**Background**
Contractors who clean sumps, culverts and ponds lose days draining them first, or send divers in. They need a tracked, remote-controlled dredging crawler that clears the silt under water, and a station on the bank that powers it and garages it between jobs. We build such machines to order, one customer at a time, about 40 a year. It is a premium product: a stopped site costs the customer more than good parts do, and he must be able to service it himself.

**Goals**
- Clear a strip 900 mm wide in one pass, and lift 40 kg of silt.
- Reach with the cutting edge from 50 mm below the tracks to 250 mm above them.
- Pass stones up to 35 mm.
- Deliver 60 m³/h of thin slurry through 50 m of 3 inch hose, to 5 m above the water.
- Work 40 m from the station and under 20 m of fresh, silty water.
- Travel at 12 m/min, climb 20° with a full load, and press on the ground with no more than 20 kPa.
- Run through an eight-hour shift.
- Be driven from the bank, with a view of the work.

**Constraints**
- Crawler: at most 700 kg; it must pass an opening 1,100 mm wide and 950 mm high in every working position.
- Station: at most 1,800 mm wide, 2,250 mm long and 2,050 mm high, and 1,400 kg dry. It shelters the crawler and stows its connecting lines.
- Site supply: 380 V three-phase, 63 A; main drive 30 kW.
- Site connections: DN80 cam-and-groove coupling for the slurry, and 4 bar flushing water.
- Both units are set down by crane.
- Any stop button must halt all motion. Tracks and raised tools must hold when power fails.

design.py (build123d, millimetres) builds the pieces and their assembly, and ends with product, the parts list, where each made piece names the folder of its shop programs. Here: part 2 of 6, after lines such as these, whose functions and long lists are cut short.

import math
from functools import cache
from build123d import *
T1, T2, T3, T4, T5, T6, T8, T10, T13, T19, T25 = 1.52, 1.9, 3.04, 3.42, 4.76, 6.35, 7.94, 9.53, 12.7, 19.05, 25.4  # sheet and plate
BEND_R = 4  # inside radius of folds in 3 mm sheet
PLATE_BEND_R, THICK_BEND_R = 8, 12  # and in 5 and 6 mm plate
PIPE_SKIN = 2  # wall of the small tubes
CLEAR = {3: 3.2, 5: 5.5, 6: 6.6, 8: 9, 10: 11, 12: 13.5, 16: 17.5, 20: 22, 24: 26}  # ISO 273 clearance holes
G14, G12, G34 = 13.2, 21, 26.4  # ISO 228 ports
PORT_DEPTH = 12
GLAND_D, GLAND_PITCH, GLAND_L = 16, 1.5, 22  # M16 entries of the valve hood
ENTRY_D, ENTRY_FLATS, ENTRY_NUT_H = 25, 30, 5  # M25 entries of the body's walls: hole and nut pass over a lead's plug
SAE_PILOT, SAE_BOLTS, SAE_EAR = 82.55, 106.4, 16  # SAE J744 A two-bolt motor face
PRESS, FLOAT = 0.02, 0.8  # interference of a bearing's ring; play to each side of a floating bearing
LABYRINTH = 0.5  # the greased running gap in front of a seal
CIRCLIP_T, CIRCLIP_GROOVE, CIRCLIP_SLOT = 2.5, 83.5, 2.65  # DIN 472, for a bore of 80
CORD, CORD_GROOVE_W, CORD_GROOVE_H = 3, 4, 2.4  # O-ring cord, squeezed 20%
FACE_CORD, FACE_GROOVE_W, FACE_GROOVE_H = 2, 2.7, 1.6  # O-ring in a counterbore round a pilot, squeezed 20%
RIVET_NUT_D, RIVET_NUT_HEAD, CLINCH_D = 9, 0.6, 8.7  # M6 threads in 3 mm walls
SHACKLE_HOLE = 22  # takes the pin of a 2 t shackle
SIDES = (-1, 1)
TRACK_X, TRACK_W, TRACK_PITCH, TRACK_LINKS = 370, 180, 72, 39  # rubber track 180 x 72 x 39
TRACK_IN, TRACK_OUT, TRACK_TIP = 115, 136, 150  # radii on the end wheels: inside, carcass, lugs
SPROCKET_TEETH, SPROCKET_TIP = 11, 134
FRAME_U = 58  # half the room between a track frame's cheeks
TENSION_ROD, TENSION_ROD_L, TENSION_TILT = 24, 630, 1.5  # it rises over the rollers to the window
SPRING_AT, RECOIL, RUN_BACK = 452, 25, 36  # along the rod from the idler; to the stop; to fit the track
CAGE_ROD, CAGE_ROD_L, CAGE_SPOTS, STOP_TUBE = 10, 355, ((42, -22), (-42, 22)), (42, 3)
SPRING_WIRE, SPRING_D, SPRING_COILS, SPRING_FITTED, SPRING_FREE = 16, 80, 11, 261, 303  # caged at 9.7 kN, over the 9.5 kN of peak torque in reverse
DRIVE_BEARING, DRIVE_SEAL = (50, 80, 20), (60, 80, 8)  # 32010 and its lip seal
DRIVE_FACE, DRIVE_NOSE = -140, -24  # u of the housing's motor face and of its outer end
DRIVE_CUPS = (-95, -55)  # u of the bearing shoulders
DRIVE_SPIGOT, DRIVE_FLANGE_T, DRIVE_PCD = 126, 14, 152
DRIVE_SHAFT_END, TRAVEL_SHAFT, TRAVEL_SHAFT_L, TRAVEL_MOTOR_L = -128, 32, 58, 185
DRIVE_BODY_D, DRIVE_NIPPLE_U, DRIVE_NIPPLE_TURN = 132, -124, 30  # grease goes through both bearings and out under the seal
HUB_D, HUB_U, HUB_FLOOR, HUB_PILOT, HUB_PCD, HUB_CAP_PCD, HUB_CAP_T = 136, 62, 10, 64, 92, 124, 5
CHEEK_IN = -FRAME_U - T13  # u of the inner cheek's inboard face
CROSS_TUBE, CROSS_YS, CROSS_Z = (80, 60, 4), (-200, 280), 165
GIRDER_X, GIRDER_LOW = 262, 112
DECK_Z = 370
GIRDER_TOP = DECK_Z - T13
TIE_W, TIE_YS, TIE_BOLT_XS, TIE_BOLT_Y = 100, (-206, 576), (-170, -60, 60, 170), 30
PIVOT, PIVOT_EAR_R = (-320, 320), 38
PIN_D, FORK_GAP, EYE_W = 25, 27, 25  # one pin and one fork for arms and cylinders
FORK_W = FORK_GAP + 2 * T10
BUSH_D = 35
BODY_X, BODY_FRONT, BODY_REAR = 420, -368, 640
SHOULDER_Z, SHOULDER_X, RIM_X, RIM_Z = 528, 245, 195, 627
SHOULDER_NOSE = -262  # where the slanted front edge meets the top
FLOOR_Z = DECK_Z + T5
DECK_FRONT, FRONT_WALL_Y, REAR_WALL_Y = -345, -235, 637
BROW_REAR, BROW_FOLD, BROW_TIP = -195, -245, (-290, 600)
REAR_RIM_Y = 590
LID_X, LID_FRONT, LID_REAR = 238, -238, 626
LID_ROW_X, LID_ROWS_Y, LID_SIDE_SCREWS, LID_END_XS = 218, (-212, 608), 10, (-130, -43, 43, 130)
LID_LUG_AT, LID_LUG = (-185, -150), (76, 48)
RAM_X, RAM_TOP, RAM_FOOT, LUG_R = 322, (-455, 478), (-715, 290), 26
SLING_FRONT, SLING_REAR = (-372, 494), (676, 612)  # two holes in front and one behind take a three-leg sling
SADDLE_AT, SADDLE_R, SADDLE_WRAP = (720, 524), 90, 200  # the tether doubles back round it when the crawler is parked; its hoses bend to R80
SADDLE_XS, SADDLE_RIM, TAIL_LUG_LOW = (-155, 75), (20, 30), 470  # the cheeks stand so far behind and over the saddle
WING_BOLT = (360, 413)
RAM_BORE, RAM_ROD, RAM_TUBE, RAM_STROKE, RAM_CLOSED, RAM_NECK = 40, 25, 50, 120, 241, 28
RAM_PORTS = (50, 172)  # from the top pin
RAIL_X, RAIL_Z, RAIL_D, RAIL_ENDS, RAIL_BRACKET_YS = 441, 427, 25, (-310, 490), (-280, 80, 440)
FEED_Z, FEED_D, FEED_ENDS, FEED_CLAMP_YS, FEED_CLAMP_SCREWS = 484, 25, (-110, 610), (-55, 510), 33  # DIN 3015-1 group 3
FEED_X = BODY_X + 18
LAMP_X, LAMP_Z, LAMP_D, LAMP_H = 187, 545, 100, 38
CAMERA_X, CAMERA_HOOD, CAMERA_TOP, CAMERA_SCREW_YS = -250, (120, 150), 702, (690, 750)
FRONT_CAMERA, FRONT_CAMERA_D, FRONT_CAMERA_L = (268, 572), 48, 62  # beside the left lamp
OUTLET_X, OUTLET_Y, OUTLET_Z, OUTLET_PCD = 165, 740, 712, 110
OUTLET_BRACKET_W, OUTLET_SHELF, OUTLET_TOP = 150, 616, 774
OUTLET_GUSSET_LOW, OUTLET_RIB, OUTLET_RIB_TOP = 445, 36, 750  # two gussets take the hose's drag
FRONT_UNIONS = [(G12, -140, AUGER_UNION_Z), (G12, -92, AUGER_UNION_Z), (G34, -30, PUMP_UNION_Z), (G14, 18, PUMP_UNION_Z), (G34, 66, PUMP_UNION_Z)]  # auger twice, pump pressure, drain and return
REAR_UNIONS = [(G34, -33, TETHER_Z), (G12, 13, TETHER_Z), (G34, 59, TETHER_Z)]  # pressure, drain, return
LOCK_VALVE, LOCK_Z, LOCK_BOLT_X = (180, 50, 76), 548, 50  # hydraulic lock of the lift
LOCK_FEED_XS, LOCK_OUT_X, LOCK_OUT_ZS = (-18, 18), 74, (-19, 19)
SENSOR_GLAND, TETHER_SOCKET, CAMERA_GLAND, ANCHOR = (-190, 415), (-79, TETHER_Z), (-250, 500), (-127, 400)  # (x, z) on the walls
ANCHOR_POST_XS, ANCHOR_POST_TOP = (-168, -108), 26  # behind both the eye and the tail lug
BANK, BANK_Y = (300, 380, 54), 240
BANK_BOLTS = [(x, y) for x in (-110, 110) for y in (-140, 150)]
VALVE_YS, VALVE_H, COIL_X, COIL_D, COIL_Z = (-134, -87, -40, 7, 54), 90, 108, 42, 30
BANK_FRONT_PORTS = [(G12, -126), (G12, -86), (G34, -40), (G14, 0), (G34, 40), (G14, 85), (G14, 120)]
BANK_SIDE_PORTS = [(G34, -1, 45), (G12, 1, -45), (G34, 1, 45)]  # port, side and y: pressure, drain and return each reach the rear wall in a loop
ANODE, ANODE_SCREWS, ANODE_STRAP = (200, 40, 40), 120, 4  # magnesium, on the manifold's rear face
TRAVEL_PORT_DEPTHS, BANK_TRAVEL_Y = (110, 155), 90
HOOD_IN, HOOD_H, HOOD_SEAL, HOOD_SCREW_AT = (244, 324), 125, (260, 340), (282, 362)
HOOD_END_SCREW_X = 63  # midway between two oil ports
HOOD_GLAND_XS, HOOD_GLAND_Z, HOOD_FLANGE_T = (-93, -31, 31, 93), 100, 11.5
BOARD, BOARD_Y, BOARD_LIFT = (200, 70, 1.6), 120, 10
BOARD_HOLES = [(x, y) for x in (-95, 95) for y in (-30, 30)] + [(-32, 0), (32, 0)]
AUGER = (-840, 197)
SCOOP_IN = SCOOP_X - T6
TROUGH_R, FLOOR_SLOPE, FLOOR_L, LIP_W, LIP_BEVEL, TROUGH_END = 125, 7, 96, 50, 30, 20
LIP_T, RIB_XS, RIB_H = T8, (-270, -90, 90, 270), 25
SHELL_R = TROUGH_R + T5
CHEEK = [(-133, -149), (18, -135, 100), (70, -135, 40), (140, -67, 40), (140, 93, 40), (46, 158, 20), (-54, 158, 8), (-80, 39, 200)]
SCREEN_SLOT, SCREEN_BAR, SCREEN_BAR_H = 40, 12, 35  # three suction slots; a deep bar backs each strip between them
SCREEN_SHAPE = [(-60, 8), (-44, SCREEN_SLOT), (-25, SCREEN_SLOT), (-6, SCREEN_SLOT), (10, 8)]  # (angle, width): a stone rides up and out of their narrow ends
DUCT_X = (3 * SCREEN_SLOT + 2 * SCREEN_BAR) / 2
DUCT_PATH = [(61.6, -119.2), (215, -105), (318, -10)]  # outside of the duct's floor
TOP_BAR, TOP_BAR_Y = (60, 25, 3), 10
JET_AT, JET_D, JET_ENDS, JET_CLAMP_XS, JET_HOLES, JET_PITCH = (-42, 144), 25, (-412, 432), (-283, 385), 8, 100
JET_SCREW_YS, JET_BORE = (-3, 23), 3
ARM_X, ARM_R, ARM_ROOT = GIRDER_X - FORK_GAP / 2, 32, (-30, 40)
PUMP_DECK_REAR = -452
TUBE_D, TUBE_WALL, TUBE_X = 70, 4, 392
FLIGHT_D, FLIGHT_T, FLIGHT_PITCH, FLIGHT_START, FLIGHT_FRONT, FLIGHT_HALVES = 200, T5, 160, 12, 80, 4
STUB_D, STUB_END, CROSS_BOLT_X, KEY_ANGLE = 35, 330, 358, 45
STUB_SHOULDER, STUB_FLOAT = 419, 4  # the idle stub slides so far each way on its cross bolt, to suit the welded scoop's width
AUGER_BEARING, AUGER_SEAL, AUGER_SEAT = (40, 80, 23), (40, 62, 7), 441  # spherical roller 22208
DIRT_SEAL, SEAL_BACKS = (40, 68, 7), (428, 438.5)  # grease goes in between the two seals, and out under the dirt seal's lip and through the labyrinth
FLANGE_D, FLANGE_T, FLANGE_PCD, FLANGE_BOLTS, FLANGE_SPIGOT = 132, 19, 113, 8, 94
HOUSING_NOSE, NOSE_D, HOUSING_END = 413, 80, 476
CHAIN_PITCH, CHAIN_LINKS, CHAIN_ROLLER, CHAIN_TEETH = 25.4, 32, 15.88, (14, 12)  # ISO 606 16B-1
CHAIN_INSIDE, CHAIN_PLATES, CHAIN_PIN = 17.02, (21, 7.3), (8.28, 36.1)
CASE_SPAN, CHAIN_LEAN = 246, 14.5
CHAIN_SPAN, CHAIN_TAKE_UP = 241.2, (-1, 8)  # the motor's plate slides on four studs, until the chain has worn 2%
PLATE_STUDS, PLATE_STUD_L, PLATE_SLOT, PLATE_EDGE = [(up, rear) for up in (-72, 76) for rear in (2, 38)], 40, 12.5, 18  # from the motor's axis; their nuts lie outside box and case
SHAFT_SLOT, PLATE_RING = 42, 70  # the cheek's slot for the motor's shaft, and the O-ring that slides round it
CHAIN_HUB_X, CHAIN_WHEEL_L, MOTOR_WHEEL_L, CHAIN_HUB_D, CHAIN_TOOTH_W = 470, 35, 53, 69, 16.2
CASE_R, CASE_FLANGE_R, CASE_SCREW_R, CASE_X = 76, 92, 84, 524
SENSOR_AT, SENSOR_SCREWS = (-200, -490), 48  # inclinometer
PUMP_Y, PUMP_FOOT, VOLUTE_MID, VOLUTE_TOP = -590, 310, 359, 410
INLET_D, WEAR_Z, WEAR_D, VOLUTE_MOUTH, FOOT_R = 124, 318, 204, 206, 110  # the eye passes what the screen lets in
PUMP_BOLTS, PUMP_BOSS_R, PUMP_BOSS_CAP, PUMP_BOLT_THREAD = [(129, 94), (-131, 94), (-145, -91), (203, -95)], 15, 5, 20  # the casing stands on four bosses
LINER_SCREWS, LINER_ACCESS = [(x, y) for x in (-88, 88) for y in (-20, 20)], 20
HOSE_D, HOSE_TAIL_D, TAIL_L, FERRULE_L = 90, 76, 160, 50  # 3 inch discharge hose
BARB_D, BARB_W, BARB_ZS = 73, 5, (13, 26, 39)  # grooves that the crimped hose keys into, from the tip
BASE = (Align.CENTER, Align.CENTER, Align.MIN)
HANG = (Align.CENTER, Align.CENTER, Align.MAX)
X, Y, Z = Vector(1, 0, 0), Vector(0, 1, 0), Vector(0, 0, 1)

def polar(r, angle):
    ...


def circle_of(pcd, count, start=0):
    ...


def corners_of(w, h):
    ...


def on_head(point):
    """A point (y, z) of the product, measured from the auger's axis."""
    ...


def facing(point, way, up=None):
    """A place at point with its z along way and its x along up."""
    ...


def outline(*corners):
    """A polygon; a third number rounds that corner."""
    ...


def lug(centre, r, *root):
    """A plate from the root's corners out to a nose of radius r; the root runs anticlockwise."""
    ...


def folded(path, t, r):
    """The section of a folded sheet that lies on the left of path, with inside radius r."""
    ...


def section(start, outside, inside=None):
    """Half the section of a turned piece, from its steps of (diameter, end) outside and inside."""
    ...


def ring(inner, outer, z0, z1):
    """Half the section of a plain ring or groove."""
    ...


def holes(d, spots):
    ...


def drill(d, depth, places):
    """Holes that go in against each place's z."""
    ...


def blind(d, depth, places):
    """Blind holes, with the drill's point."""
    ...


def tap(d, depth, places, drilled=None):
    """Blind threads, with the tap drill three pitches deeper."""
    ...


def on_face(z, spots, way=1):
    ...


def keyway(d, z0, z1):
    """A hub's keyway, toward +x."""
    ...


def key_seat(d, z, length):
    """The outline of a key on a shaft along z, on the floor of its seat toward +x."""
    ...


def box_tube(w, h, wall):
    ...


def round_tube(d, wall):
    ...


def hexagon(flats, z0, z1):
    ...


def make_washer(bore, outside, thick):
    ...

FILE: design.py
def make_spring_seat():
    with BuildPart() as seat:
        with BuildSketch():
            Circle(SPRING_D / 2)
            SlotCenterPoint((0, 0), CAGE_SPOTS[0], 2.2 * CAGE_ROD)
            holes(CLEAR[TENSION_ROD], [(0, 0)])
            holes(CLEAR[CAGE_ROD], CAGE_SPOTS)
        extrude(amount=T13)
    return seat.part


def make_spring_stop():  # meets the wall before the coils meet
    with BuildPart() as stop:
        extrude(round_tube(*STOP_TUBE), SPRING_FITTED - RECOIL)
    return stop.part


def make_recoil_spring():
    with BuildPart() as spring:
        extrude(round_tube(SPRING_D, SPRING_WIRE), SPRING_FITTED)
    return spring.part


DRIVE_HOUSING = (
    DRIVE_FACE,
    [(DRIVE_BODY_D, CHEEK_IN - DRIVE_FLANGE_T), (DRIVE_PCD + 24, CHEEK_IN), (DRIVE_SPIGOT, -FRAME_U), (100, DRIVE_NOSE)],
    [(SAE_PILOT + 2 * FACE_GROOVE_W, DRIVE_FACE + FACE_GROOVE_H), (SAE_PILOT + 0.05, DRIVE_FACE + 8), (DRIVE_BEARING[1] - PRESS, DRIVE_CUPS[0]), (71, DRIVE_CUPS[1]), (DRIVE_BEARING[1] - PRESS, DRIVE_NOSE)],
)
DRIVE_NUT_U = DRIVE_CUPS[0] - DRIVE_BEARING[2]
DRIVE_NIPPLE, DRIVE_GREASE_WAY = Rot(0, 0, DRIVE_NIPPLE_TURN) * facing((DRIVE_BODY_D / 2, 0, DRIVE_NIPPLE_U), X), (DRIVE_BODY_D - DRIVE_BEARING[1]) / 2 + 1
DRIVE_KEY_END, DRIVE_BORE = -70, 40
DRIVE_SHAFT = (
    DRIVE_SHAFT_END,
    [(DRIVE_BEARING[0] + PRESS, DRIVE_CUPS[1] + DRIVE_BEARING[2]), (DRIVE_SEAL[0], -T19 / 2 - 12), (120, -T19 / 2), (HUB_PILOT - 0.05, T19 / 2 + 6)],
    [(TRAVEL_SHAFT + 0.03, DRIVE_KEY_END), (DRIVE_BORE, T19 / 2 + 6)],
)
DRIVE_RELIEF = (DRIVE_BEARING[0] - 2.4, DRIVE_NUT_U - 1, DRIVE_NUT_U + 3)
HUB = (T19 / 2, [(HUB_D, HUB_U)], [(HUB_PILOT, T19 / 2 + HUB_FLOOR), (112, HUB_U)])
HUB_CAP = (-4, [(111.9, 0), (HUB_D, HUB_CAP_T), (113, 14)])
HUB_CAP_DISH = (100, 3)


def make_drive_housing():
    with BuildPart() as housing:
        revolve(section(*DRIVE_HOUSING), Axis.Z)
        drill(CLEAR[10], DRIVE_FLANGE_T, on_face(CHEEK_IN, circle_of(DRIVE_PCD, 6)))
        tap(12, 22, on_face(DRIVE_FACE, circle_of(SAE_BOLTS, 2, 90), -1))
        tap(6, NIPPLE_THREAD, [DRIVE_NIPPLE], DRIVE_GREASE_WAY)
    return housing.part


def make_drive_shaft():  # the seal runs on a hardened, ground and chromed land
    with BuildPart() as shaft:
        revolve(section(*DRIVE_SHAFT), Axis.Z)
        revolve(ring(DRIVE_RELIEF[0], DRIVE_BEARING[0] + 1, *DRIVE_RELIEF[1:]), Axis.Z, mode=Mode.SUBTRACT)
        keyway(TRAVEL_SHAFT, DRIVE_SHAFT_END, DRIVE_KEY_END)
        drill(10, 12, on_face(-T19 / 2, circle_of(HUB_PCD, 6)))
    return shaft.part


def make_sprocket():
    with BuildPart() as wheel:
        with BuildSketch():
            Circle(TRACK_IN)
            with PolarLocations(0, SPROCKET_TEETH):
                add(outline((TRACK_IN - 4, -18), (SPROCKET_TIP, -7, 5), (SPROCKET_TIP, 7, 5), (TRACK_IN - 4, 18)))
            holes(HUB_PILOT, [(0, 0)])
            holes(CLEAR[10], circle_of(HUB_PCD, 6))
        extrude(amount=T19)
    return wheel.part


def make_hub():
    with BuildPart() as hub:
        revolve(section(*HUB), Axis.Z)
        drill(CLEAR[10], HUB_FLOOR, on_face(T19 / 2 + HUB_FLOOR, circle_of(HUB_PCD, 6)))
        tap(5, 10, on_face(HUB_U, circle_of(HUB_CAP_PCD, 6, 30)))
    return hub.part


def make_hub_cap():
    with BuildPart() as cap:
        revolve(section(*HUB_CAP), Axis.Z)
        drill(*HUB_CAP_DISH, [Pos(0, 0, HUB_CAP[1][-1][1])])
        drill(CLEAR[5], HUB_CAP_T, on_face(HUB_CAP_T, circle_of(HUB_CAP_PCD, 6, 30)))
    return cap.part


# ================================================================ chassis
CROSS_TUBE_L = 2 * (TRACK_X + CHEEK_IN)


def make_cross_tube():
    with BuildPart() as tube:
        extrude(box_tube(*CROSS_TUBE), CROSS_TUBE_L)
    return tube.part


def make_girder():
    nose, tail = PIVOT[0] - PIVOT_EAR_R, TIE_YS[1] + TIE_W / 2
    with BuildPart() as girder:
        with BuildSketch():
            add(outline((nose, GIRDER_TOP, 30), (nose, PIVOT[1] - 30, 30), (-270, GIRDER_LOW, 20), (350, GIRDER_LOW, 20), (430, 270, 40), (tail, 290, 10), (tail, GIRDER_TOP)))
            holes(PIN_D, [PIVOT])
            with Locations(*[(y, CROSS_Z) for y in CROSS_YS]):
                RectangleRounded(CROSS_TUBE[0] + 0.2, CROSS_TUBE[1] + 0.2, 2 * CROSS_TUBE[2], mode=Mode.SUBTRACT)
            with Locations((40, 240)):
                SlotOverall(340, 140, mode=Mode.SUBTRACT)
        extrude(amount=T10)
    return girder.part


def make_chassis_tie():
    with BuildPart() as tie:
        with BuildSketch():
            RectangleRounded(2 * GIRDER_X + T10, TIE_W, 4)
            holes(10, [(x, TIE_BOLT_Y) for x in TIE_BOLT_XS])
        extrude(amount=T13)
    return tie.part


def make_pivot_ear():
    nose, foot = PIVOT[0] - PIVOT_EAR_R, CROSS_Z + CROSS_TUBE[1] / 2
    with BuildPart() as ear:
        with BuildSketch():
            add(outline((nose, GIRDER_TOP, 30), (nose, PIVOT[1] - 30, 30), (CROSS_YS[0] - 32, foot), (CROSS_YS[0] + 32, foot), (TIE_YS[0] + TIE_W / 2, GIRDER_TOP)))
            holes(PIN_D, [PIVOT])
        extrude(amount=T10)
    return ear.part


PIN = (-FORK_W - 0.5, [(PIN_D - 0.06, 0), (34, 5)])
PIN_HEAD, PIN_THREAD, END_WASHER_D = PIN[1][-1][1], 17, 42
NIPPLE_THREAD, GREASE_DEPTH, GREASE_D, GREASE_Z = 8, 23, 3, -16
BUSH = (-EYE_W / 2, [(BUSH_D + 0.08, EYE_W / 2)], [(PIN_D + 0.15, EYE_W / 2)])  # pressing closes its bore by 0.07


def make_pin():
    with BuildPart() as pin:
        revolve(section(*PIN), Axis.Z)
        tap(10, PIN_THREAD, [facing((0, 0, PIN[0]), -Z)])
        tap(6, NIPPLE_THREAD, [Pos(0, 0, PIN_HEAD)], GREASE_DEPTH)
        drill(GREASE_D, PIN_D, [facing((PIN_D / 2, 0, GREASE_Z), X)])
    return pin.part


def make_end_washer():
    return make_washer(CLEAR[10], END_WASHER_D, T4)


def make_arm_bush():
    with BuildPart() as bush:
        revolve(section(*BUSH), Axis.Z)
    return bush.part


def ram_ports():
    return [facing((RAM_TUBE / 2 + 10, 0, z), X) for z in RAM_PORTS]


def ram_eye(z, way):
    with BuildPart() as eye:
        with BuildSketch(Plane.YZ):
            with Locations((0, z)):
                Circle(22)
            with Locations((0, z + way * RAM_NECK / 2)):
                Rectangle(32, RAM_NECK)
            holes(PIN_D + 0.1, [(0, z)])
        extrude(amount=EYE_W / 2, both=True)
    return eye.part


def make_cylinder_barrel():  # along z from its pin, which lies along x
    front = RAM_CLOSED - RAM_NECK - 6
    with BuildPart() as barrel:
        revolve(section(RAM_NECK, [(RAM_TUBE, front)]), Axis.Z)
        add(ram_eye(0, 1))
        with Locations(*ram_ports()):
            Cylinder(11, 20, align=HANG)
        drill(G14, PORT_DEPTH + 1, ram_ports())
        drill(RAM_ROD + 0.1, 30, [Pos(0, 0, front)])
        drill(RAM_BORE, RAM_STROKE + 22, [Pos(0, 0, RAM_NECK + 32 + RAM_STROKE)])
    return barrel.part


def make_cylinder_rod():
    with BuildPart() as rod:
        revolve(section(RAM_NECK + 10, [(RAM_BORE - 0.1, RAM_NECK + 32), (RAM_ROD, RAM_CLOSED - RAM_NECK + 1)]), Axis.Z)
        add(ram_eye(RAM_CLOSED, -1))
    return rod.part


# ================================================================ body
INSIDE_X = BODY_X - T3
SHOULDER_PATH = [(-RIM_X, RIM_Z), (-SHOULDER_X, RIM_Z), (-BODY_X, SHOULDER_Z), (-BODY_X, DECK_Z)]
BROW_PATH = [(BROW_REAR, RIM_Z), (BROW_FOLD, RIM_Z), BROW_TIP]
OUTLET_PATH = [(REAR_WALL_Y, OUTLET_SHELF), (OUTLET_Y + T6, OUTLET_SHELF), (OUTLET_Y + T6, OUTLET_TOP)]
SHOULDER_SLOPE = math.atan2(RIM_Z - SHOULDER_Z, BODY_X - SHOULDER_X)
LID_SIDE_YS = [LID_ROWS_Y[0] + k * (LID_ROWS_Y[1] - LID_ROWS_Y[0]) / (LID_SIDE_SCREWS - 1) for k in range(LID_SIDE_SCREWS)]
LID_SCREWS = [(s * LID_ROW_X, y) for s in SIDES for y in LID_SIDE_YS] + [(x, y) for y in LID_ROWS_Y for x in LID_END_XS]
FEED_SCREWS = [(y, FEED_Z + s * FEED_CLAMP_SCREWS / 2) for y in FEED_CLAMP_YS for s in SIDES]
DECK_BOLTS = [(x, y - s * TIE_BOLT_Y) for x in TIE_BOLT_XS for s, y in zip(SIDES, TIE_YS)]
TRAVEL_PORT_XS = [s * (TRACK_X + DRIVE_FACE - depth) for s in SIDES for depth in TRAVEL_PORT_DEPTHS]


def make_deck():
    with BuildPart() as deck:
        with BuildSketch():
            with Locations((0, (DECK_FRONT + REAR_WALL_Y) / 2)):
                Rectangle(2 * INSIDE_X, REAR_WALL_Y - DECK_FRONT)
            holes(CLEAR[10], DECK_BOLTS)
            holes(CLEAR[10], [(x, BANK_Y + y) for x, y in BANK_BOLTS])
            holes(36, [(x, BANK_Y + BANK_TRAVEL_Y) for x in TRAVEL_PORT_XS])  # travel hoses
            holes(30, [(s * 370, y) for s in SIDES for y in (-180, 580)])  # the body floods and drains
        extrude(amount=T5)
    return deck.part


def shoulder():
    run = math.hypot(RIM_Z - SHOULDER_Z, BODY_X - SHOULDER_X)
    slope = Plane((-BODY_X, 0, SHOULDER_Z), x_dir=(math.cos(SHOULDER_SLOPE), 0, math.sin(SHOULDER_SLOPE)), z_dir=(-math.sin(SHOULDER_SLOPE), 0, math.cos(SHOULDER_SLOPE)))
    with BuildPart() as sheet:
        with BuildSketch(Plane.XZ.offset(-BODY_REAR)):
            add(folded(SHOULDER_PATH, T3, BEND_R))
        extrude(amount=BODY_REAR - BODY_FRONT)
        with BuildSketch(slope):  # the slanted nose, and the notch for the brow
            Polygon((8, BODY_FRONT), (run + 80, BODY_FRONT), (run + 80, BROW_REAR), (run - 8, BROW_REAR), (run - 8, SHOULDER_NOSE), align=None)
        extrude(amount=40, both=True, mode=Mode.SUBTRACT)
        drill(CLINCH_D, T3, on_face(RIM_Z, [(-LID_ROW_X, y) for y in LID_SIDE_YS[1:]]))
    return sheet.part


def make_right_shoulder():
    with BuildPart() as sheet:
        add(shoulder())
        drill(CLEAR[6], T3, [facing((-BODY_X, y, z), -X) for y, z in FEED_SCREWS])
    return sheet.part


def make_left_shoulder():
    with BuildPart() as sheet:
        add(mirror(shoulder(), Plane.YZ, mode=Mode.PRIVATE))
    return sheet.part


def body_section():
    """The room between deck, shoulders and rim."""
    knee, top = SHOULDER_Z - T3 * math.tan(math.pi / 4 - SHOULDER_SLOPE / 2), SHOULDER_X - T3 * math.tan(SHOULDER_SLOPE / 2)
    right = [(INSIDE_X, FLOOR_Z), (INSIDE_X, knee, BEND_R + 2), (top, RIM_Z - T3, BEND_R + 2)]
    return outline(*right, *[(-c[0], *c[1:]) for c in right[::-1]])


def make_front_wall():
    with BuildPart() as wall:
        with BuildSketch():
            add(body_section())
            for port, x, z in FRONT_UNIONS:
                holes(port + 0.6, [(x, z)])
            holes(ENTRY_D + 0.5, [(-LAMP_X, LAMP_Z), (LAMP_X, LAMP_Z), SENSOR_GLAND, FRONT_CAMERA])
            holes(26, [(x, LOCK_Z) for x in LOCK_FEED_XS])
            holes(CLEAR[8], [(s * LOCK_BOLT_X, LOCK_Z) for s in SIDES])
        extrude(amount=T5)
    return wall.part


def make_rear_wall():
    with BuildPart() as wall:
        with BuildSketch():
            add(body_section())
            for port, x, z in REAR_UNIONS:
                holes(port + 0.6, [(x, z)])
            holes(ENTRY_D + 0.5, [TETHER_SOCKET, CAMERA_GLAND])
            holes(CLEAR[16], [ANCHOR])
        extrude(amount=T5)
    return wall.part


def make_anchor_post():  # takes the tether's pull into deck and rim; its top passes a nut of the lid
    (right, left), top = ANCHOR_POST_XS, RIM_Z - T3
    with BuildPart() as post:
        with BuildSketch():
            add(outline((right, FLOOR_Z), (left, FLOOR_Z), (left, SADDLE_AT[1], 40), (right + ANCHOR_POST_TOP, top), (right, top)))
            holes(16, [ANCHOR])
        extrude(amount=T19)
    return post.part


def make_brow():
    with BuildPart() as brow:
        with BuildSketch(Plane.YZ):
            add(folded(BROW_PATH, T3, BEND_R))
        extrude(amount=SHOULDER_X + 2, both=True)
        drill(CLINCH_D, T3, on_face(RIM_Z, [p for p in LID_SCREWS if p[1] == LID_ROWS_Y[0]]))
    return brow.part


def make_rear_rim():
    with BuildPart() as rim:
        with BuildSketch():
            with Locations((0, (REAR_RIM_Y + BODY_REAR) / 2)):
                Rectangle(2 * RIM_X, BODY_REAR - REAR_RIM_Y)
            holes(CLINCH_D, [(x, LID_ROWS_Y[1]) for x in LID_END_XS])
        extrude(amount=T3)
    return rim.part


WING_W = INSIDE_X - RAM_X - FORK_W / 2


def make_wing():  # drawn for the left side
    with BuildPart() as wing:
        with BuildSketch():
            Rectangle(WING_W, SHOULDER_Z - 4 - FLOOR_Z, align=(Align.CENTER, Align.MIN))
            holes(8, [(WING_BOLT[0] - INSIDE_X + WING_W / 2, WING_BOLT[1] - FLOOR_Z)])
        extrude(amount=T5)
    return wing.part


def make_cylinder_lug():
    with BuildPart() as plate:
        with BuildSketch():
            add(lug(RAM_TOP, LUG_R, (DECK_FRONT, 410), (DECK_FRONT, 536)))
            Polygon((DECK_FRONT, FLOOR_Z), (FRONT_WALL_Y, FLOOR_Z), (FRONT_WALL_Y, 536), (DECK_FRONT, 536), align=None)
            holes(PIN_D, [RAM_TOP])
        extrude(amount=T10)
    return plate.part


def make_lifting_lug():  # the inner plate of a cylinder's fork
    with BuildPart() as plate:
        add(make_cylinder_lug())
        drill(SHACKLE_HOLE, T10, on_face(T10, [SLING_FRONT]))
    return plate.part


def saddle_cheek():
    """Flush with the saddle underneath, where the tether swings aside, and a rim behind and above."""
    (y, z), (behind, over) = SADDLE_AT, SADDLE_RIM
    low, rear, top = z - SADDLE_R - 3, y + SADDLE_R + behind, z + SADDLE_R + over
    return outline((REAR_WALL_Y, TAIL_LUG_LOW), (y - 24, low, 20), (rear, low, SADDLE_R + behind), (rear, top, SADDLE_R), (BODY_REAR + 10, top, 20), (REAR_WALL_Y, RIM_Z - 18))


def make_tail_lug():  # on the rear wall, over the anchor post; it is the saddle's right cheek
    with BuildPart() as plate:
        with BuildSketch():
            add(saddle_cheek())
            holes(SHACKLE_HOLE, [SLING_REAR])
        extrude(amount=T10)
    return plate.part


def make_saddle_cheek():
    with BuildPart() as cheek:
        extrude(saddle_cheek(), T5)
    return cheek.part


def make_tether_saddle():
    with BuildPart() as saddle:
        with BuildSketch():
            add(round_tube(2 * SADDLE_R, T3))
            Polygon((0, 0), *[polar(2 * SADDLE_R, a) for a in (SADDLE_WRAP / 2, 180, -SADDLE_WRAP / 2)], align=None, mode=Mode.SUBTRACT)
        extrude(amount=SADDLE_XS[1] - SADDLE_XS[0])
    return saddle.part


def make_lid():
    with BuildPart() as lid:
        with BuildSketch():
            with Locations((0, (LID_FRONT + LID_REAR) / 2)):
                RectangleRounded(2 * LID_X, LID_REAR - LID_FRONT, 6)
            holes(CLEAR[6], LID_SCREWS)
        extrude(amount=T3)
    return lid.part


def make_lid_handle():
    w, h = LID_LUG
    with BuildPart() as handle:
        with BuildSketch():
            add(outline((-w / 2, 0), (w / 2, 0), (w / 2, h, 8), (-w / 2, h, 8)))
            with Locations((0, h / 2)):
                RectangleRounded(w - 16, h - 16, 5, mode=Mode.SUBTRACT)
        extrude(amount=T8)
    return handle.part


def make_hose_rail():
    with BuildPart() as rail:
        extrude(round_tube(RAIL_D, PIPE_SKIN), RAIL_ENDS[1] - RAIL_ENDS[0])
    return rail.part


def make_rail_bracket():
    reach = RAIL_X - BODY_X
    with BuildPart() as bracket:
        with BuildSketch():
            add(lug((0, 0), RAIL_D / 2 + 6, (reach, -48), (reach, RAIL_D / 2 + 6)))
            holes(RAIL_D + 0.4, [(0, 0)])
        extrude(amount=T5)
    return bracket.part


def make_feed_pipe():
    with BuildPart() as pipe:
        extrude(round_tube(FEED_D, PIPE_SKIN), FEED_ENDS[1] - FEED_ENDS[0])
    return pipe.part


def make_pipe_clamp():  # DIN 3015, on the wall at z = 0, the pipe along y
    rise = FEED_X - BODY_X
    with BuildPart() as clamp:
        Box(50, 30, 2 * rise, align=BASE)
        chamfer(clamp.edges().filter_by(Axis.Z), 3)
        with Locations(facing((0, 0, rise), Y)):
            Cylinder(FEED_D / 2, 30, mode=Mode.SUBTRACT)
        drill(CLEAR[6], 2 * rise, on_face(2 * rise, circle_of(FEED_CLAMP_SCREWS, 2)))
        drill(11, 7, on_face(2 * rise, circle_of(FEED_CLAMP_SCREWS, 2)))
    return clamp.part


def make_clamp_plate():  # inside the wall
    with BuildPart() as plate:
        with BuildSketch():
            RectangleRounded(FEED_CLAMP_SCREWS + 22, 30, 4)
            holes(6, circle_of(FEED_CLAMP_SCREWS, 2))
        extrude(amount=T6)
    return plate.part


PIPE_GRIP, PIPE_ELBOW_REACH, PIPE_ELBOW_LEG = 18, 14, 62


def make_pipe_elbow():  # press fitting on a 25 mm pipe that ends at z = 0; its hose leaves along +x
    with BuildPart() as elbow:
        revolve(section(-PIPE_GRIP, [(32, PIPE_ELBOW_REACH + 16)]), Axis.Z)
        add(hexagon(34, -PIPE_GRIP + 2, -6))
        with Locations(facing((0, 0, PIPE_ELBOW_REACH), X)):
            Cylinder(12, 26, align=BASE)
            with Locations((0, 0, 24)):
                Cylinder(17.5, PIPE_ELBOW_LEG - 24, align=BASE)
        drill(FEED_D, PIPE_GRIP, [Pos(0, 0, 0)])
        drill(19, PIPE_ELBOW_REACH + 10, [Pos(0, 0, PIPE_ELBOW_REACH + 10)])
        drill(17, PIPE_ELBOW_LEG, [facing((PIPE_ELBOW_LEG, 0, PIPE_ELBOW_REACH), X)])
    return elbow.part


def make_pipe_end(length, bore):  # press fitting: a hose ferrule, or a cap
    with BuildPart() as end:
        revolve(section(-PIPE_GRIP, [(32, length)]), Axis.Z)
        drill(FEED_D, PIPE_GRIP, [Pos(0, 0, 0)])
        if bore:
            Hole(bore / 2)
    return end.part


def make_lamp_body():
    with BuildPart() as lamp:
        revolve(section(-18, [(ENTRY_D, 0), (LAMP_D - 16, 14), (LAMP_D, LAMP_H)]), Axis.Z)
        drill(LAMP_D - 18, 8, [Pos(0, 0, LAMP_H)])
        drill(4, 2, on_face(LAMP_H, circle_of(LAMP_D - 9, 12)))
    return lamp.part


def make_lamp_lens():
    with BuildPart() as lens:
        Cylinder(LAMP_D / 2 - 9, 3, align=BASE)
        with Locations(*on_face(3, [(0, 0), *circle_of(32, 6), *circle_of(62, 12, 15)])):
            Cone(7, 4, 4, align=BASE)
    return lens.part


def make_camera_cheek():
    rear = REAR_WALL_Y + CAMERA_HOOD[1]
    with BuildPart() as cheek:
        with BuildSketch():
            add(outline((REAR_WALL_Y, 520), (rear - 60, 520, 10), (rear, 590, 10), (rear, CAMERA_TOP), (BODY_REAR + 30, CAMERA_TOP), (BODY_REAR + 4, CAMERA_TOP - 30, 10), (BODY_REAR + 4, 575), (REAR_WALL_Y, 575)))
        extrude(amount=T5)
    return cheek.part


def make_camera_roof():
    with BuildPart() as roof:
        with BuildSketch():
            with Locations((0, BODY_REAR + 12 + CAMERA_HOOD[1] / 2)):
                RectangleRounded(CAMERA_HOOD[0] + 10, CAMERA_HOOD[1], 6)
            holes(CLEAR[6], [(0, y) for y in CAMERA_SCREW_YS])
        extrude(amount=T3)
    return roof.part


CAMERA_DROP = 42

def make_camera():  # hangs from z = 0 and looks along +y
    span = CAMERA_SCREW_YS[1] - CAMERA_SCREW_YS[0]
    with BuildPart() as camera:
        Box(24, span + 20, 16, align=HANG)
        with Locations(facing((0, 0, -CAMERA_DROP), Y)):
            Cylinder(32, 110)
        drill(44, 3, [facing((0, 55, -CAMERA_DROP), Y)])
        drill(5, 1.5, [facing((x, 55, z - CAMERA_DROP), Y) for x, z in circle_of(54, 12)])  # its own ring of lights
        drill(6, 11, on_face(0, circle_of(span, 2, 90)))
    return camera.part


def make_front_camera():  # looks along z
    with BuildPart() as camera:
        revolve(section(-18, [(ENTRY_D, 0), (FRONT_CAMERA_D, FRONT_CAMERA_L)]), Axis.Z)
        drill(FRONT_CAMERA_D - 14, 3, [Pos(0, 0, FRONT_CAMERA_L)])
    return camera.part


def make_outlet_gusset():
    back, fold = OUTLET_Y + T6, THICK_BEND_R + T6
    with BuildPart() as gusset:
        with BuildSketch():
            add(outline(
                (REAR_WALL_Y, OUTLET_GUSSET_LOW), (REAR_WALL_Y + 12, OUTLET_GUSSET_LOW), (back + OUTLET_RIB, OUTLET_SHELF - 20, 40), (back + 8, OUTLET_RIB_TOP),
                (back, OUTLET_RIB_TOP), (back, OUTLET_SHELF, fold - 2), (REAR_WALL_Y, OUTLET_SHELF),
            ))
        extrude(amount=T6)
    return gusset.part


def make_outlet_bracket():
    with BuildPart() as bracket:
        with BuildSketch(Plane.YZ):
            add(folded(OUTLET_PATH, T6, THICK_BEND_R))
        extrude(amount=OUTLET_BRACKET_W / 2, both=True)
        fillet(bracket.edges().filter_by(Axis.Y).group_by(Axis.Z)[-1], 14)
        drill(92, T6, [facing((0, OUTLET_Y, OUTLET_Z), -Y)])
        drill(CLEAR[8], T6, [facing((x, OUTLET_Y, OUTLET_Z + z), -Y) for x, z in circle_of(OUTLET_PCD, 4, 45)])
    return bracket.part


OUTLET_FLANGE_T, OUTLET_TAIL = 10, 80
OUTLET = (-70, [(91.5, 0), (128, OUTLET_FLANGE_T), (94, OUTLET_TAIL - FERRULE_L), (HOSE_TAIL_D, OUTLET_TAIL)], [(68, OUTLET_TAIL)])  # 3 inch cam-and-groove adaptor behind
OUTLET_GROOVE = (81.5, 11.1, OUTLET[0] + 23)  # EN 14420-7 DN80: the floor's diameter, the radius that the cams bear on, and its middle


def barbs(tip):
    return [(BARB_D, tip - z - BARB_W / 2, tip - z + BARB_W / 2) for z in BARB_ZS]


def make_outlet_coupling():
    with BuildPart() as coupling:
        revolve(section(*OUTLET), Axis.Z)
        with Locations((0, 0, OUTLET_GROOVE[2])):
            Torus(OUTLET_GROOVE[0] / 2 + OUTLET_GROOVE[1], OUTLET_GROOVE[1], mode=Mode.SUBTRACT)
        for d, *zs in barbs(OUTLET_TAIL):
            revolve(ring(d, HOSE_TAIL_D, *zs), Axis.Z, mode=Mode.SUBTRACT)
        drill(CLEAR[8], OUTLET_FLANGE_T, on_face(OUTLET_FLANGE_T, circle_of(OUTLET_PCD, 4, 45)))
    return coupling.part


def make_hose_ferrule():
    with BuildPart() as ferrule:
        revolve(section(0, [(HOSE_D + 4, FERRULE_L)], [(HOSE_TAIL_D, FERRULE_L)]), Axis.Z)
        for z in (12, 24, 36):
            revolve(ring(HOSE_D + 2, HOSE_D + 4, z, z + 3), Axis.Z, mode=Mode.SUBTRACT)
    return ferrule.part


LOCK_INLETS = [facing((x, 0, 0), Y) for x in LOCK_FEED_XS]
LOCK_OUTLETS = [facing((s * LOCK_OUT_X, -LOCK_VALVE[1], z), -Y) for s in SIDES for z in LOCK_OUT_ZS]


def make_lock_valve():
    w, deep, h = LOCK_VALVE
    with BuildPart() as valve:
        Box(w, deep, h, align=(Align.CENTER, Align.MAX, Align.CENTER))
        with Locations(*[facing((x, -deep, z), -Y) for x in LOCK_FEED_XS for z in LOCK_OUT_ZS]):  # check and relief cartridges
            add(hexagon(24, 0, 14))
        drill(G14, PORT_DEPTH + 2, LOCK_INLETS + LOCK_OUTLETS)
        drill(CLEAR[8], deep, [facing((s * LOCK_BOLT_X, 0, 0), Y) for s in SIDES])
    return valve.part


def make_radio():
    with BuildPart() as radio:
        with BuildSketch():
            RectangleRounded(140, 230, 24)
        extrude(amount=66, taper=-3)
        with Locations((0, 130, 42)):  # battery
            Box(120, 50, 44)
        with BuildSketch(Plane.XY.offset(66)):
            RectangleRounded(150, 240, 26)
        extrude(amount=44, taper=10)
        with Locations((0, 0, 110)):
            Box(84, 96, 3, align=HANG, mode=Mode.SUBTRACT)  # screen
        with Locations(*on_face(110, [(0, -80), (0, 80)])):  # travel levers
            Cone(20, 8, 16, align=BASE)
            Cylinder(7, 46, align=BASE)
        with Locations(*[(x, -116, 86) for x in (-16, 16)]):
            Box(22, 10, 18)
        with BuildSketch(Plane.XY.offset(158)):  # guard rail
            RectangleRounded(134, 214, 22)
            RectangleRounded(106, 186, 10, mode=Mode.SUBTRACT)
        extrude(amount=14)
        with Locations(*on_face(110, corners_of(116, 160))):
            Box(12, 22, 50, align=BASE)
        add(make_radio_stop(), mode=Mode.SUBTRACT)
    return radio.part


def make_radio_stop():
    with BuildPart() as stop:
        with Locations((34, -100, 100)):
            Box(16, 10, 24, align=BASE)
            Box(22, 14, 4, align=BASE)
        with Locations(facing((14, -104, 133), X)):
            Cylinder(12, 104)
    return stop.part


# ================================================================ valve pack
BANK_FRONT = [(port, facing((x, -BANK[1] / 2, BANK[2] / 2), -Y)) for port, x in BANK_FRONT_PORTS]
BANK_SIDES = [(port, facing((s * BANK[0] / 2, y, BANK[2] / 2), s * X)) for port, s, y in BANK_SIDE_PORTS]
ANODE_AT, ANODE_HOLES = facing((0, BANK[1] / 2, BANK[2] / 2), Y, X), circle_of(ANODE_SCREWS, 2)
BANK_UNDER = [(G12, facing((x, BANK_TRAVEL_Y, 0), -Z)) for x in TRAVEL_PORT_XS]
HOOD_SCREWS = [(s * HOOD_SCREW_AT[0] / 2, (k / 4 - 0.5) * HOOD_SCREW_AT[1]) for s in SIDES for k in range(5)] + corners_of(2 * HOOD_END_SCREW_X, HOOD_SCREW_AT[1])
BOARD_SCREWS = [(x, BOARD_Y + y) for x, y in BOARD_HOLES]
HOOD_SEAL_R, HOOD_X = 14, HOOD_IN[0] / 2 + T6
HOOD_PATH = [(HOOD_X, 0), (HOOD_X, HOOD_H), (-HOOD_X, HOOD_H), (-HOOD_X, 0)]


def make_valve_bank():
    with BuildPart() as bank:
        Box(*BANK, align=BASE)
        with Locations(*[(0, y, BANK[2]) for y in VALVE_YS]):
            Box(70, 45, VALVE_H - 20, align=BASE)
            with Locations(facing((0, 0, COIL_Z), X)):
                Cylinder(COIL_D / 2, 2 * COIL_X)
            with Locations(*[(s * (COIL_X - 36), 0, COIL_Z) for s in SIDES]):  # coil plugs
                Box(28, 28, 40, align=BASE)
        for port, place in BANK_FRONT + BANK_SIDES + BANK_UNDER:
            drill(port, PORT_DEPTH + 8, [place])
        drill(10, 18, on_face(0, BANK_BOLTS, -1))
        drill(6, 16, on_face(BANK[2], HOOD_SCREWS))
        drill(8, 14, [ANODE_AT * spot for spot in on_face(0, ANODE_HOLES)])
        with Locations((0, 0, BANK[2] - CORD_GROOVE_H)):  # the hood's O-ring lies in this groove
            add(extrude(Face(seal_line(CORD_GROOVE_W / 2), [seal_line(-CORD_GROOVE_W / 2)]), CORD_GROOVE_H, dir=Z, mode=Mode.PRIVATE), mode=Mode.SUBTRACT)
        drill(3, 8, on_face(BANK[2], BOARD_SCREWS))
    return bank.part


def make_anode():  # cast round a steel strap, on which its screws bear
    with BuildPart() as anode:
        with BuildSketch():
            RectangleRounded(*ANODE[:2], 10)
        extrude(amount=ANODE[2], taper=5)
        drill(CLEAR[8], ANODE[2], on_face(ANODE[2], ANODE_HOLES))
        drill(20, ANODE[2] - ANODE_STRAP, on_face(ANODE[2], ANODE_HOLES))
    return anode.part


def seal_line(out):
    """The line that runs so far outside the middle of the hood's seal."""
    with BuildSketch() as line:
        RectangleRounded(HOOD_SEAL[0] + 2 * out, HOOD_SEAL[1] + 2 * out, HOOD_SEAL_R + out)
    return line.sketch.wire()


def make_hood_flange():  # its underside is faced after welding
    with BuildPart() as flange:
        with BuildSketch():
            RectangleRounded(*BANK[:2], 6)
            RectangleRounded(*HOOD_IN, 6, mode=Mode.SUBTRACT)
            holes(CLEAR[6], HOOD_SCREWS)
        extrude(amount=HOOD_FLANGE_T)
    return flange.part


def make_hood_seal():
    with BuildPart() as seal:
        with BuildSketch(Plane.XZ):
            with Locations((HOOD_SEAL[0] / 2, 0)):
                Circle(CORD / 2)
        sweep(path=seal_line(0))
    return seal.part


def make_hood():
    with BuildPart() as hood:
        with BuildSketch(Plane.XZ):
            add(folded(HOOD_PATH, T6, THICK_BEND_R))
        extrude(amount=HOOD_IN[1] / 2, both=True)
    return hood.part


def make_hood_end():
    with BuildPart() as end:
        with BuildSketch():
            add(outline((-HOOD_X, 0), (HOOD_X, 0), (HOOD_X, HOOD_H, THICK_BEND_R + T6), (-HOOD_X, HOOD_H, THICK_BEND_R + T6)))
            holes(GLAND_D + 0.3, [(x, HOOD_GLAND_Z) for x in HOOD_GLAND_XS])
        extrude(amount=T5)
    return end.part


def make_driver_board():
    with BuildPart() as board:
        with BuildSketch():
            Rectangle(*BOARD[:2])
            holes(CLEAR[3], BOARD_HOLES)
        extrude(amount=BOARD[2])
    return board.part


def make_board_pillar():
    with BuildPart() as pillar:
        add(hexagon(5.5, 0, BOARD_LIFT))
        Cylinder(1.5, 6, align=HANG)
        drill(3, 7, [Pos(0, 0, BOARD_LIFT)])
    return pillar.part


# ================================================================ scoop, arms and duct
FLOOR = Rot(0, 0, FLOOR_SLOPE)  # in the plane of the cheeks, the scoop's floor lies at -TROUGH_R along its y
MOTOR_AT, CASE_END = polar(CHAIN_SPAN, 90 - CHAIN_LEAN), polar(CASE_SPAN, 90 - CHAIN_LEAN)
CASE = Rot(0, 0, 90 - CHAIN_LEAN)  # its x runs from the auger to the motor
PUMP_DECK_Z = PUMP_FOOT - T8 - AUGER[1]
PUMP_DECK_FRONT = math.sqrt(SHELL_R**2 - PUMP_DECK_Z**2)
DUCT_LINE = [*DUCT_PATH, (DUCT_PATH[-1][0], PUMP_DECK_Z)]
CASE_SCREWS = [polar(CASE_SCREW_R, a) for a in (90, 150, 210, 270)] + [(CASE_SPAN + polar(CASE_SCREW_R, a)[0], polar(CASE_SCREW_R, a)[1]) for a in (-90, -30, 30, 90)] + [(CASE_SPAN / 2, s * CASE_SCREW_R) for s in SIDES]


def make_scoop_shell():
    with BuildPart() as shell:
        with BuildSketch():
            Circle(SHELL_R)
            Circle(TROUGH_R, mode=Mode.SUBTRACT)
            Polygon((0, 0), polar(400, FLOOR_SLOPE - 90), (400, 0), (0, 400), align=None, mode=Mode.INTERSECT)
            with Locations(FLOOR * Pos(0, -SHELL_R)):
                Rectangle(FLOOR_L, T5, align=(Align.MAX, Align.MIN))
            with Locations((0, TROUGH_R)):
                Rectangle(TROUGH_END, T5, align=(Align.MAX, Align.MIN))
        extrude(amount=SCOOP_IN, both=True)
        for k in (-1, 0, 1):  # the bar screen
            for angle, width in SCREEN_SHAPE:
                with BuildSketch(Plane((*polar(TROUGH_R, angle), k * (SCREEN_SLOT + SCREEN_BAR)), x_dir=polar(1, angle), z_dir=polar(1, angle + 90))):
                    Rectangle(30, width)
            loft(ruled=True, mode=Mode.SUBTRACT)
    return shell.part


def make_screen_bar():  # from the duct's floor to the pump's deck; it is thinner than its strip, so a stone that enters a slot comes free
    with BuildPart() as bar:
        with BuildSketch():
            add(duct_section())
            Circle(SHELL_R + SCREEN_BAR_H, mode=Mode.INTERSECT)
            add(folded(DUCT_LINE, T5, PLATE_BEND_R), mode=Mode.SUBTRACT)
            Polygon((0, 0), polar(400, -90), polar(400, SCREEN_SHAPE[0][0] + 6), align=None, mode=Mode.SUBTRACT)  # clears the floor's weld
        extrude(amount=T10)
    return bar.part


LIP_LAND = 2.5


def make_scoop_lip():  # its edge lies along x at y = 0
    with BuildPart() as lip:
        with BuildSketch(Plane.YZ):
            Polygon((0, 0), (LIP_W, 0), (LIP_W, LIP_T), ((LIP_T - LIP_LAND) / math.tan(math.radians(LIP_BEVEL)), LIP_T), (0, LIP_LAND), align=None)
        extrude(amount=SCOOP_IN, both=True)
    return lip.part


def make_floor_rib():  # a wedge under lip and floor, which lies along its x
    toe = 20 - FLOOR_L - LIP_W
    with BuildPart() as rib:
        with BuildSketch():
            add(outline((toe, -SHELL_R), (toe, -SHELL_R - 5), (30, -SHELL_R - RIB_H, 40), polar(SHELL_R + 10, -45), (0, 0), (0, -SHELL_R)))
            holes(2 * SHELL_R, [(0, 0)])
        extrude(amount=T10)
    return rib.part


def cheek_holes():
    holes(FLANGE_SPIGOT + 0.3, [(0, 0)])
    holes(6, circle_of(FLANGE_PCD, FLANGE_BOLTS, 90))


def case_outline(r):
    with BuildSketch() as face:
        with Locations((CASE_SPAN / 2, 0)):
            SlotCenterToCenter(CASE_SPAN, 2 * r)
    return face.sketch


def make_far_cheek():
    with BuildPart() as cheek:
        with BuildSketch():
            add(outline(*CHEEK))
            cheek_holes()
        extrude(amount=T6)
    return cheek.part


def make_drive_cheek():
    with BuildPart() as cheek:
        with BuildSketch():
            add(outline(*CHEEK))
            with Locations(CASE):
                add(case_outline(CASE_FLANGE_R))
            with Locations((CASE_END[0] + CASE_FLANGE_R / 2, CASE_END[1] + CASE_FLANGE_R / 2 - 10)):
                RectangleRounded(CASE_FLANGE_R + 6, CASE_FLANGE_R, 14)
            with Locations(CASE):
                holes(6, CASE_SCREWS)
            cheek_holes()
            with Locations(CASE * Pos(CHAIN_SPAN + sum(CHAIN_TAKE_UP) / 2, 0)):
                SlotCenterToCenter(CHAIN_TAKE_UP[1] - CHAIN_TAKE_UP[0], SHAFT_SLOT, mode=Mode.SUBTRACT)
            holes(12.2, [(MOTOR_AT[0] + rear, MOTOR_AT[1] + up) for up, rear in PLATE_STUDS])  # the studs are welded in tight, and dressed flush outside
        extrude(amount=T6)
    return cheek.part


JET_SCREWS = [(x, y) for x in JET_CLAMP_XS for y in JET_SCREW_YS]
TOP_BAR_TOP = SHELL_R + TOP_BAR[1]
JET_CLAMP_Z = TOP_BAR_TOP + RIVET_NUT_HEAD


def make_top_bar():
    with BuildPart() as bar:
        extrude(box_tube(*TOP_BAR), SCOOP_IN, both=True)
        drill(RIVET_NUT_D, TOP_BAR[2], [facing((y - TOP_BAR_Y, TOP_BAR[1] / 2, x), Y) for x, y in JET_SCREWS])
    return bar.part


def make_jet_bar():
    with BuildPart() as bar:
        with BuildSketch(Plane.XY.offset(JET_ENDS[0])):
            add(round_tube(JET_D, PIPE_SKIN))
        extrude(amount=JET_ENDS[1] - JET_ENDS[0])
        drill(JET_BORE, 2 * PIPE_SKIN, [facing((0, -JET_D / 2, (k - (JET_HOLES - 1) / 2) * JET_PITCH), -Y) for k in range(JET_HOLES)])  # jets
    return bar.part


JET_CLAMP_T, JET_CLAMP_WALL = 10, 9


def make_jet_clamp():
    front, back, top = JET_AT[0] - JET_D / 2 - JET_CLAMP_WALL, TOP_BAR_Y - TOP_BAR[0] / 2 - 0.5, JET_CLAMP_Z + JET_CLAMP_T
    with BuildPart() as clamp:
        with BuildSketch():
            add(outline((front, JET_AT[1] - 21, 8), (back, JET_AT[1] - 21), (back, JET_CLAMP_Z), (JET_SCREW_YS[1] + 11, JET_CLAMP_Z), (JET_SCREW_YS[1] + 11, top, 3), (front, top, 8)))
            holes(JET_D + 0.3, [JET_AT])
        extrude(amount=T19)
        drill(CLEAR[6], JET_CLAMP_T, [facing((y, top, T19 / 2), Y) for y in JET_SCREW_YS])
        drill(6, JET_CLAMP_WALL + 2, [facing((front, JET_AT[1], T19 / 2), -X)])
    return clamp.part


def make_lift_arm():
    pivot, knee = on_head(PIVOT), PUMP_DECK_REAR - AUGER[0]
    top, low = (knee, PUMP_DECK_Z + 22), (knee, PUMP_DECK_Z - 55)
    with BuildPart() as arm:
        with BuildSketch():
            add(lug(pivot, ARM_R, top, low))
            Polygon(top, (112, top[1]), polar(SHELL_R, ARM_ROOT[1]), (0, 0), polar(SHELL_R, ARM_ROOT[0]), low, align=None)
            holes(2 * SHELL_R, [(0, 0)])
            holes(BUSH_D, [pivot])
            holes(64, [(205, 35)])
        extrude(amount=T13)
    return arm.part


def make_rod_lug():
    with BuildPart() as plate:
        with BuildSketch():
            add(lug(on_head(RAM_FOOT), LUG_R, polar(SHELL_R, 62), (0, 0), polar(SHELL_R, 12)))
            holes(2 * SHELL_R, [(0, 0)])
            holes(PIN_D, [on_head(RAM_FOOT)])
        extrude(amount=T10)
    return plate.part


def make_pump_deck():  # about the pump's axis
    front, rear = AUGER[0] + PUMP_DECK_FRONT - PUMP_Y, PUMP_DECK_REAR - PUMP_Y
    with BuildPart() as deck:
        with BuildSketch():
            with Locations((0, (front + rear) / 2)):
                Rectangle(2 * ARM_X - T13, rear - front)
            holes(INLET_D, [(0, 0)])
            holes(CLEAR[10], PUMP_BOLTS)
            holes(LINER_ACCESS, LINER_SCREWS)
            holes(6, [(SENSOR_AT[0] + s * SENSOR_SCREWS / 2, SENSOR_AT[1] - PUMP_Y) for s in SIDES])
        extrude(amount=T8)
    return deck.part


def duct_section():
    with BuildSketch() as face:
        add(outline((0, 0), DUCT_LINE[0], *[(*p, PLATE_BEND_R + T5) for p in DUCT_LINE[1:-1]], DUCT_LINE[-1], (PUMP_DECK_FRONT, PUMP_DECK_Z)))
        holes(2 * SHELL_R, [(0, 0)])
    return face.sketch


def make_duct_side():
    with BuildPart() as side:
        extrude(duct_section(), T5)
    return side.part


def make_duct_floor():
    with BuildPart() as floor:
        with BuildSketch():
            add(folded(DUCT_LINE, T5, PLATE_BEND_R))
        extrude(amount=DUCT_X, both=True)
    return floor.part


# ================================================================ auger and its drive; z is the distance from the middle
def flight_half(r):
    """Half the flight's thickness along the axis, at radius r."""
    return FLIGHT_T / 2 * math.hypot(1, FLIGHT_PITCH / (2 * math.pi * r))


def helicoid(inner, outer, under, over, angle):
    """A right-hand screw surface from +x, between the heights under(r) and over(r)."""
    radii = [inner + (outer - inner) * k / 4 for k in range(5)]
    with BuildPart() as turn:
        with BuildSketch(Plane.XZ):
            with BuildLine():
                for face in (under, over):
                    Spline([(r, face(r)) for r in radii])
                for r in (inner, outer):
                    Line((r, under(r)), (r, over(r)))
            make_face()
        sweep(path=Helix(FLIGHT_PITCH, FLIGHT_PITCH * angle / 360, TUBE_D, mode=Mode.PRIVATE), is_frenet=True)
    return turn.part


def make_right_flight():
    with BuildPart() as flight:
        add(helicoid(TUBE_D / 2 + 0.2, FLIGHT_D / 2, lambda r: -flight_half(r), flight_half, 179.8))
    return flight.part


def make_left_flight():
    with BuildPart() as flight:
        add(mirror(make_right_flight(), Plane.XZ, mode=Mode.PRIVATE))
    return flight.part


CROSS_BOLT_D = 12.2
AUGER_BUSH = (STUB_END - 3, [(TUBE_D - 2 * TUBE_WALL - 0.2, TUBE_X), (TUBE_D, TUBE_X + 3)], [(STUB_D + 0.05, TUBE_X + 3)])
BEARING_HOUSING = (
    HOUSING_NOSE,
    [(NOSE_D, SCOOP_IN - FLANGE_T), (FLANGE_D, SCOOP_IN), (FLANGE_SPIGOT, HOUSING_END)],
    [(DIRT_SEAL[1], SEAL_BACKS[0]), (AUGER_SEAL[1], SEAL_BACKS[1]), (AUGER_SEAL[1] - 6, AUGER_SEAT - 1), (70, AUGER_SEAT), (AUGER_BEARING[1], HOUSING_END)],
)
HOUSING_GROOVE = (CIRCLIP_GROOVE, AUGER_SEAT + AUGER_BEARING[2], AUGER_SEAT + AUGER_BEARING[2] + CIRCLIP_SLOT)
PURGE_TURN, PURGE_DRILLED = 180 / FLANGE_BOLTS, 24  # between two bolts
PURGE_NIPPLE = Rot(0, 0, PURGE_TURN) * facing((FLANGE_D / 2, 0, (sum(SEAL_BACKS) - AUGER_SEAL[2]) / 2), X)
SEAL_GUARD = (TUBE_X + 3 + STUB_FLOAT, [(TUBE_D, HOUSING_NOSE - 4), (NOSE_D, HOUSING_NOSE - 1), (DIRT_SEAL[1] - 2 * LABYRINTH, STUB_SHOULDER)], [(STUB_D + 0.05, STUB_SHOULDER)])
GUARD_SCREW_X, GUARD_SCREW_L, GUARD_DIMPLE = SEAL_GUARD[0] + 5, 16, (6.2, 1.5)  # the set screw's tip sits in the stub
GUARD_SCREW = facing((TUBE_D / 2, 0, GUARD_SCREW_X), X)
STUB_TIP = CHAIN_HUB_X + CHAIN_WHEEL_L + 0.1
STUB_STEPS = [(STUB_D, STUB_SHOULDER), (AUGER_BEARING[0] + PRESS, AUGER_SEAT + AUGER_BEARING[2]), (48, CHAIN_HUB_X)]
IDLE_STUB = (STUB_END, STUB_STEPS)
DRIVE_STUB = (STUB_END, [*STUB_STEPS, (STUB_D, STUB_TIP)])
STUB_KEY, STUB_KEY_TURNS = (CHAIN_HUB_X + 17, 32), (0, 180)  # middle and length
STUB_THREAD = 20


def make_auger_tube():
    with BuildPart() as tube:
        extrude(round_tube(TUBE_D, TUBE_WALL), TUBE_X, both=True)
        drill(CROSS_BOLT_D, TUBE_D, [facing((0, TUBE_D / 2, s * CROSS_BOLT_X), Y) for s in SIDES])
    return tube.part


def make_auger_bush():
    with BuildPart() as bush:
        revolve(section(*AUGER_BUSH), Axis.Z)
        drill(CROSS_BOLT_D, TUBE_D, [facing((0, TUBE_D / 2, CROSS_BOLT_X), Y)])
    return bush.part


def make_idle_stub():  # hardened and ground under seal and bearing
    with BuildPart() as stub:
        revolve(section(*IDLE_STUB), Axis.Z)
        with BuildSketch(Plane.XZ):
            with Locations((0, CROSS_BOLT_X)):
                SlotCenterToCenter(2 * STUB_FLOAT, CROSS_BOLT_D, rotation=90)
        extrude(amount=STUB_D, both=True, mode=Mode.SUBTRACT)
        blind(*GUARD_DIMPLE, [facing((0, STUB_D / 2, GUARD_SCREW_X), Y)])
    return stub.part


def make_drive_stub():  # hardened and ground under seal and bearing
    with BuildPart() as stub:
        revolve(section(*DRIVE_STUB), Axis.Z)
        drill(CROSS_BOLT_D, STUB_D, [facing((0, STUB_D / 2, CROSS_BOLT_X), Y)])
        blind(*GUARD_DIMPLE, [facing((0, -STUB_D / 2, GUARD_SCREW_X), -Y)])
        for turn in STUB_KEY_TURNS:
            extrude(key_seat(STUB_D, *STUB_KEY).rotate(Axis.Z, turn), 10, mode=Mode.SUBTRACT)
        tap(10, STUB_THREAD, [Pos(0, 0, STUB_TIP)])
    return stub.part


def make_bearing_housing():
    with BuildPart() as housing:
        revolve(section(*BEARING_HOUSING), Axis.Z)
        revolve(ring(AUGER_BEARING[1], *HOUSING_GROOVE), Axis.Z, mode=Mode.SUBTRACT)
        drill(CLEAR[6], FLANGE_T, on_face(SCOOP_IN, circle_of(FLANGE_PCD, FLANGE_BOLTS)))
        tap(6, NIPPLE_THREAD, [PURGE_NIPPLE], PURGE_DRILLED)
        drill(GREASE_D, FLANGE_D / 2, [PURGE_NIPPLE])
    return housing.part


def make_seal_guard():  # turns with the stub, and makes a labyrinth with the housing's nose and bore
    with BuildPart() as guard:
        revolve(section(*SEAL_GUARD), Axis.Z)
        drill(6, TUBE_D / 2, [GUARD_SCREW])
    return guard.part


def pitch_radius(teeth):
    return CHAIN_PITCH / 2 / math.sin(math.pi / teeth)


def chain_pins():
    """The chain's pins about the auger's axis, with the motor along +x, and the angle of a tooth gap on each wheel."""
    (n1, n2), (r1, r2) = CHAIN_TEETH, map(pitch_radius, CHAIN_TEETH)
    lean = math.degrees(math.asin((r1 - r2) / CHAIN_SPAN))
    wrap = n2 * (0.5 - lean / 180)
    run = (CHAIN_LINKS - wrap - n1 * (0.5 + lean / 180)) / 2
    on_auger, on_motor = lambda a: Vector(*polar(r1, a)), lambda a: Vector(CHAIN_SPAN, 0) + Vector(*polar(r2, a))
    pins = []
    for s in range(CHAIN_LINKS):
        if s < run:
            pins.append(on_auger(90 - lean) + (on_motor(90 - lean) - on_auger(90 - lean)) * (s / run))
        elif s < run + wrap:
            pins.append(on_motor(90 - lean - (s - run) * 360 / n2))
        elif s < 2 * run + wrap:
            pins.append(on_motor(lean - 90) + (on_auger(lean - 90) - on_motor(lean - 90)) * ((s - run - wrap) / run))
        else:
            pins.append(on_auger(lean - 90 - (s - 2 * run - wrap) * 360 / n1))
    return pins, (90 - lean, 90 - lean + run * 360 / n2)


def make_chain():
    pins, (height, thick) = chain_pins()[0], CHAIN_PLATES
    with BuildPart() as chain:
        with BuildSketch(mode=Mode.PRIVATE) as plates:
            for a, b in zip(pins, pins[1:] + pins[:1]):
                with Locations(Location((a + b) / 2, (0, 0, math.degrees(math.atan2(b.Y - a.Y, b.X - a.X))))):
                    Rectangle(CHAIN_PITCH, 0.8 * height)
            with Locations(*pins):
                Circle(height / 2)
        with Locations((0, 0, CHAIN_INSIDE / 2), (0, 0, -CHAIN_INSIDE / 2 - thick)):
            add(extrude(plates.sketch, thick, mode=Mode.PRIVATE))
        with Locations(*pins):
            Cylinder(CHAIN_ROLLER / 2, CHAIN_INSIDE + 0.4)
            Cylinder(CHAIN_PIN[0] / 2, CHAIN_PIN[1])
    return chain.part


WHEEL_SCREW_Z = 20
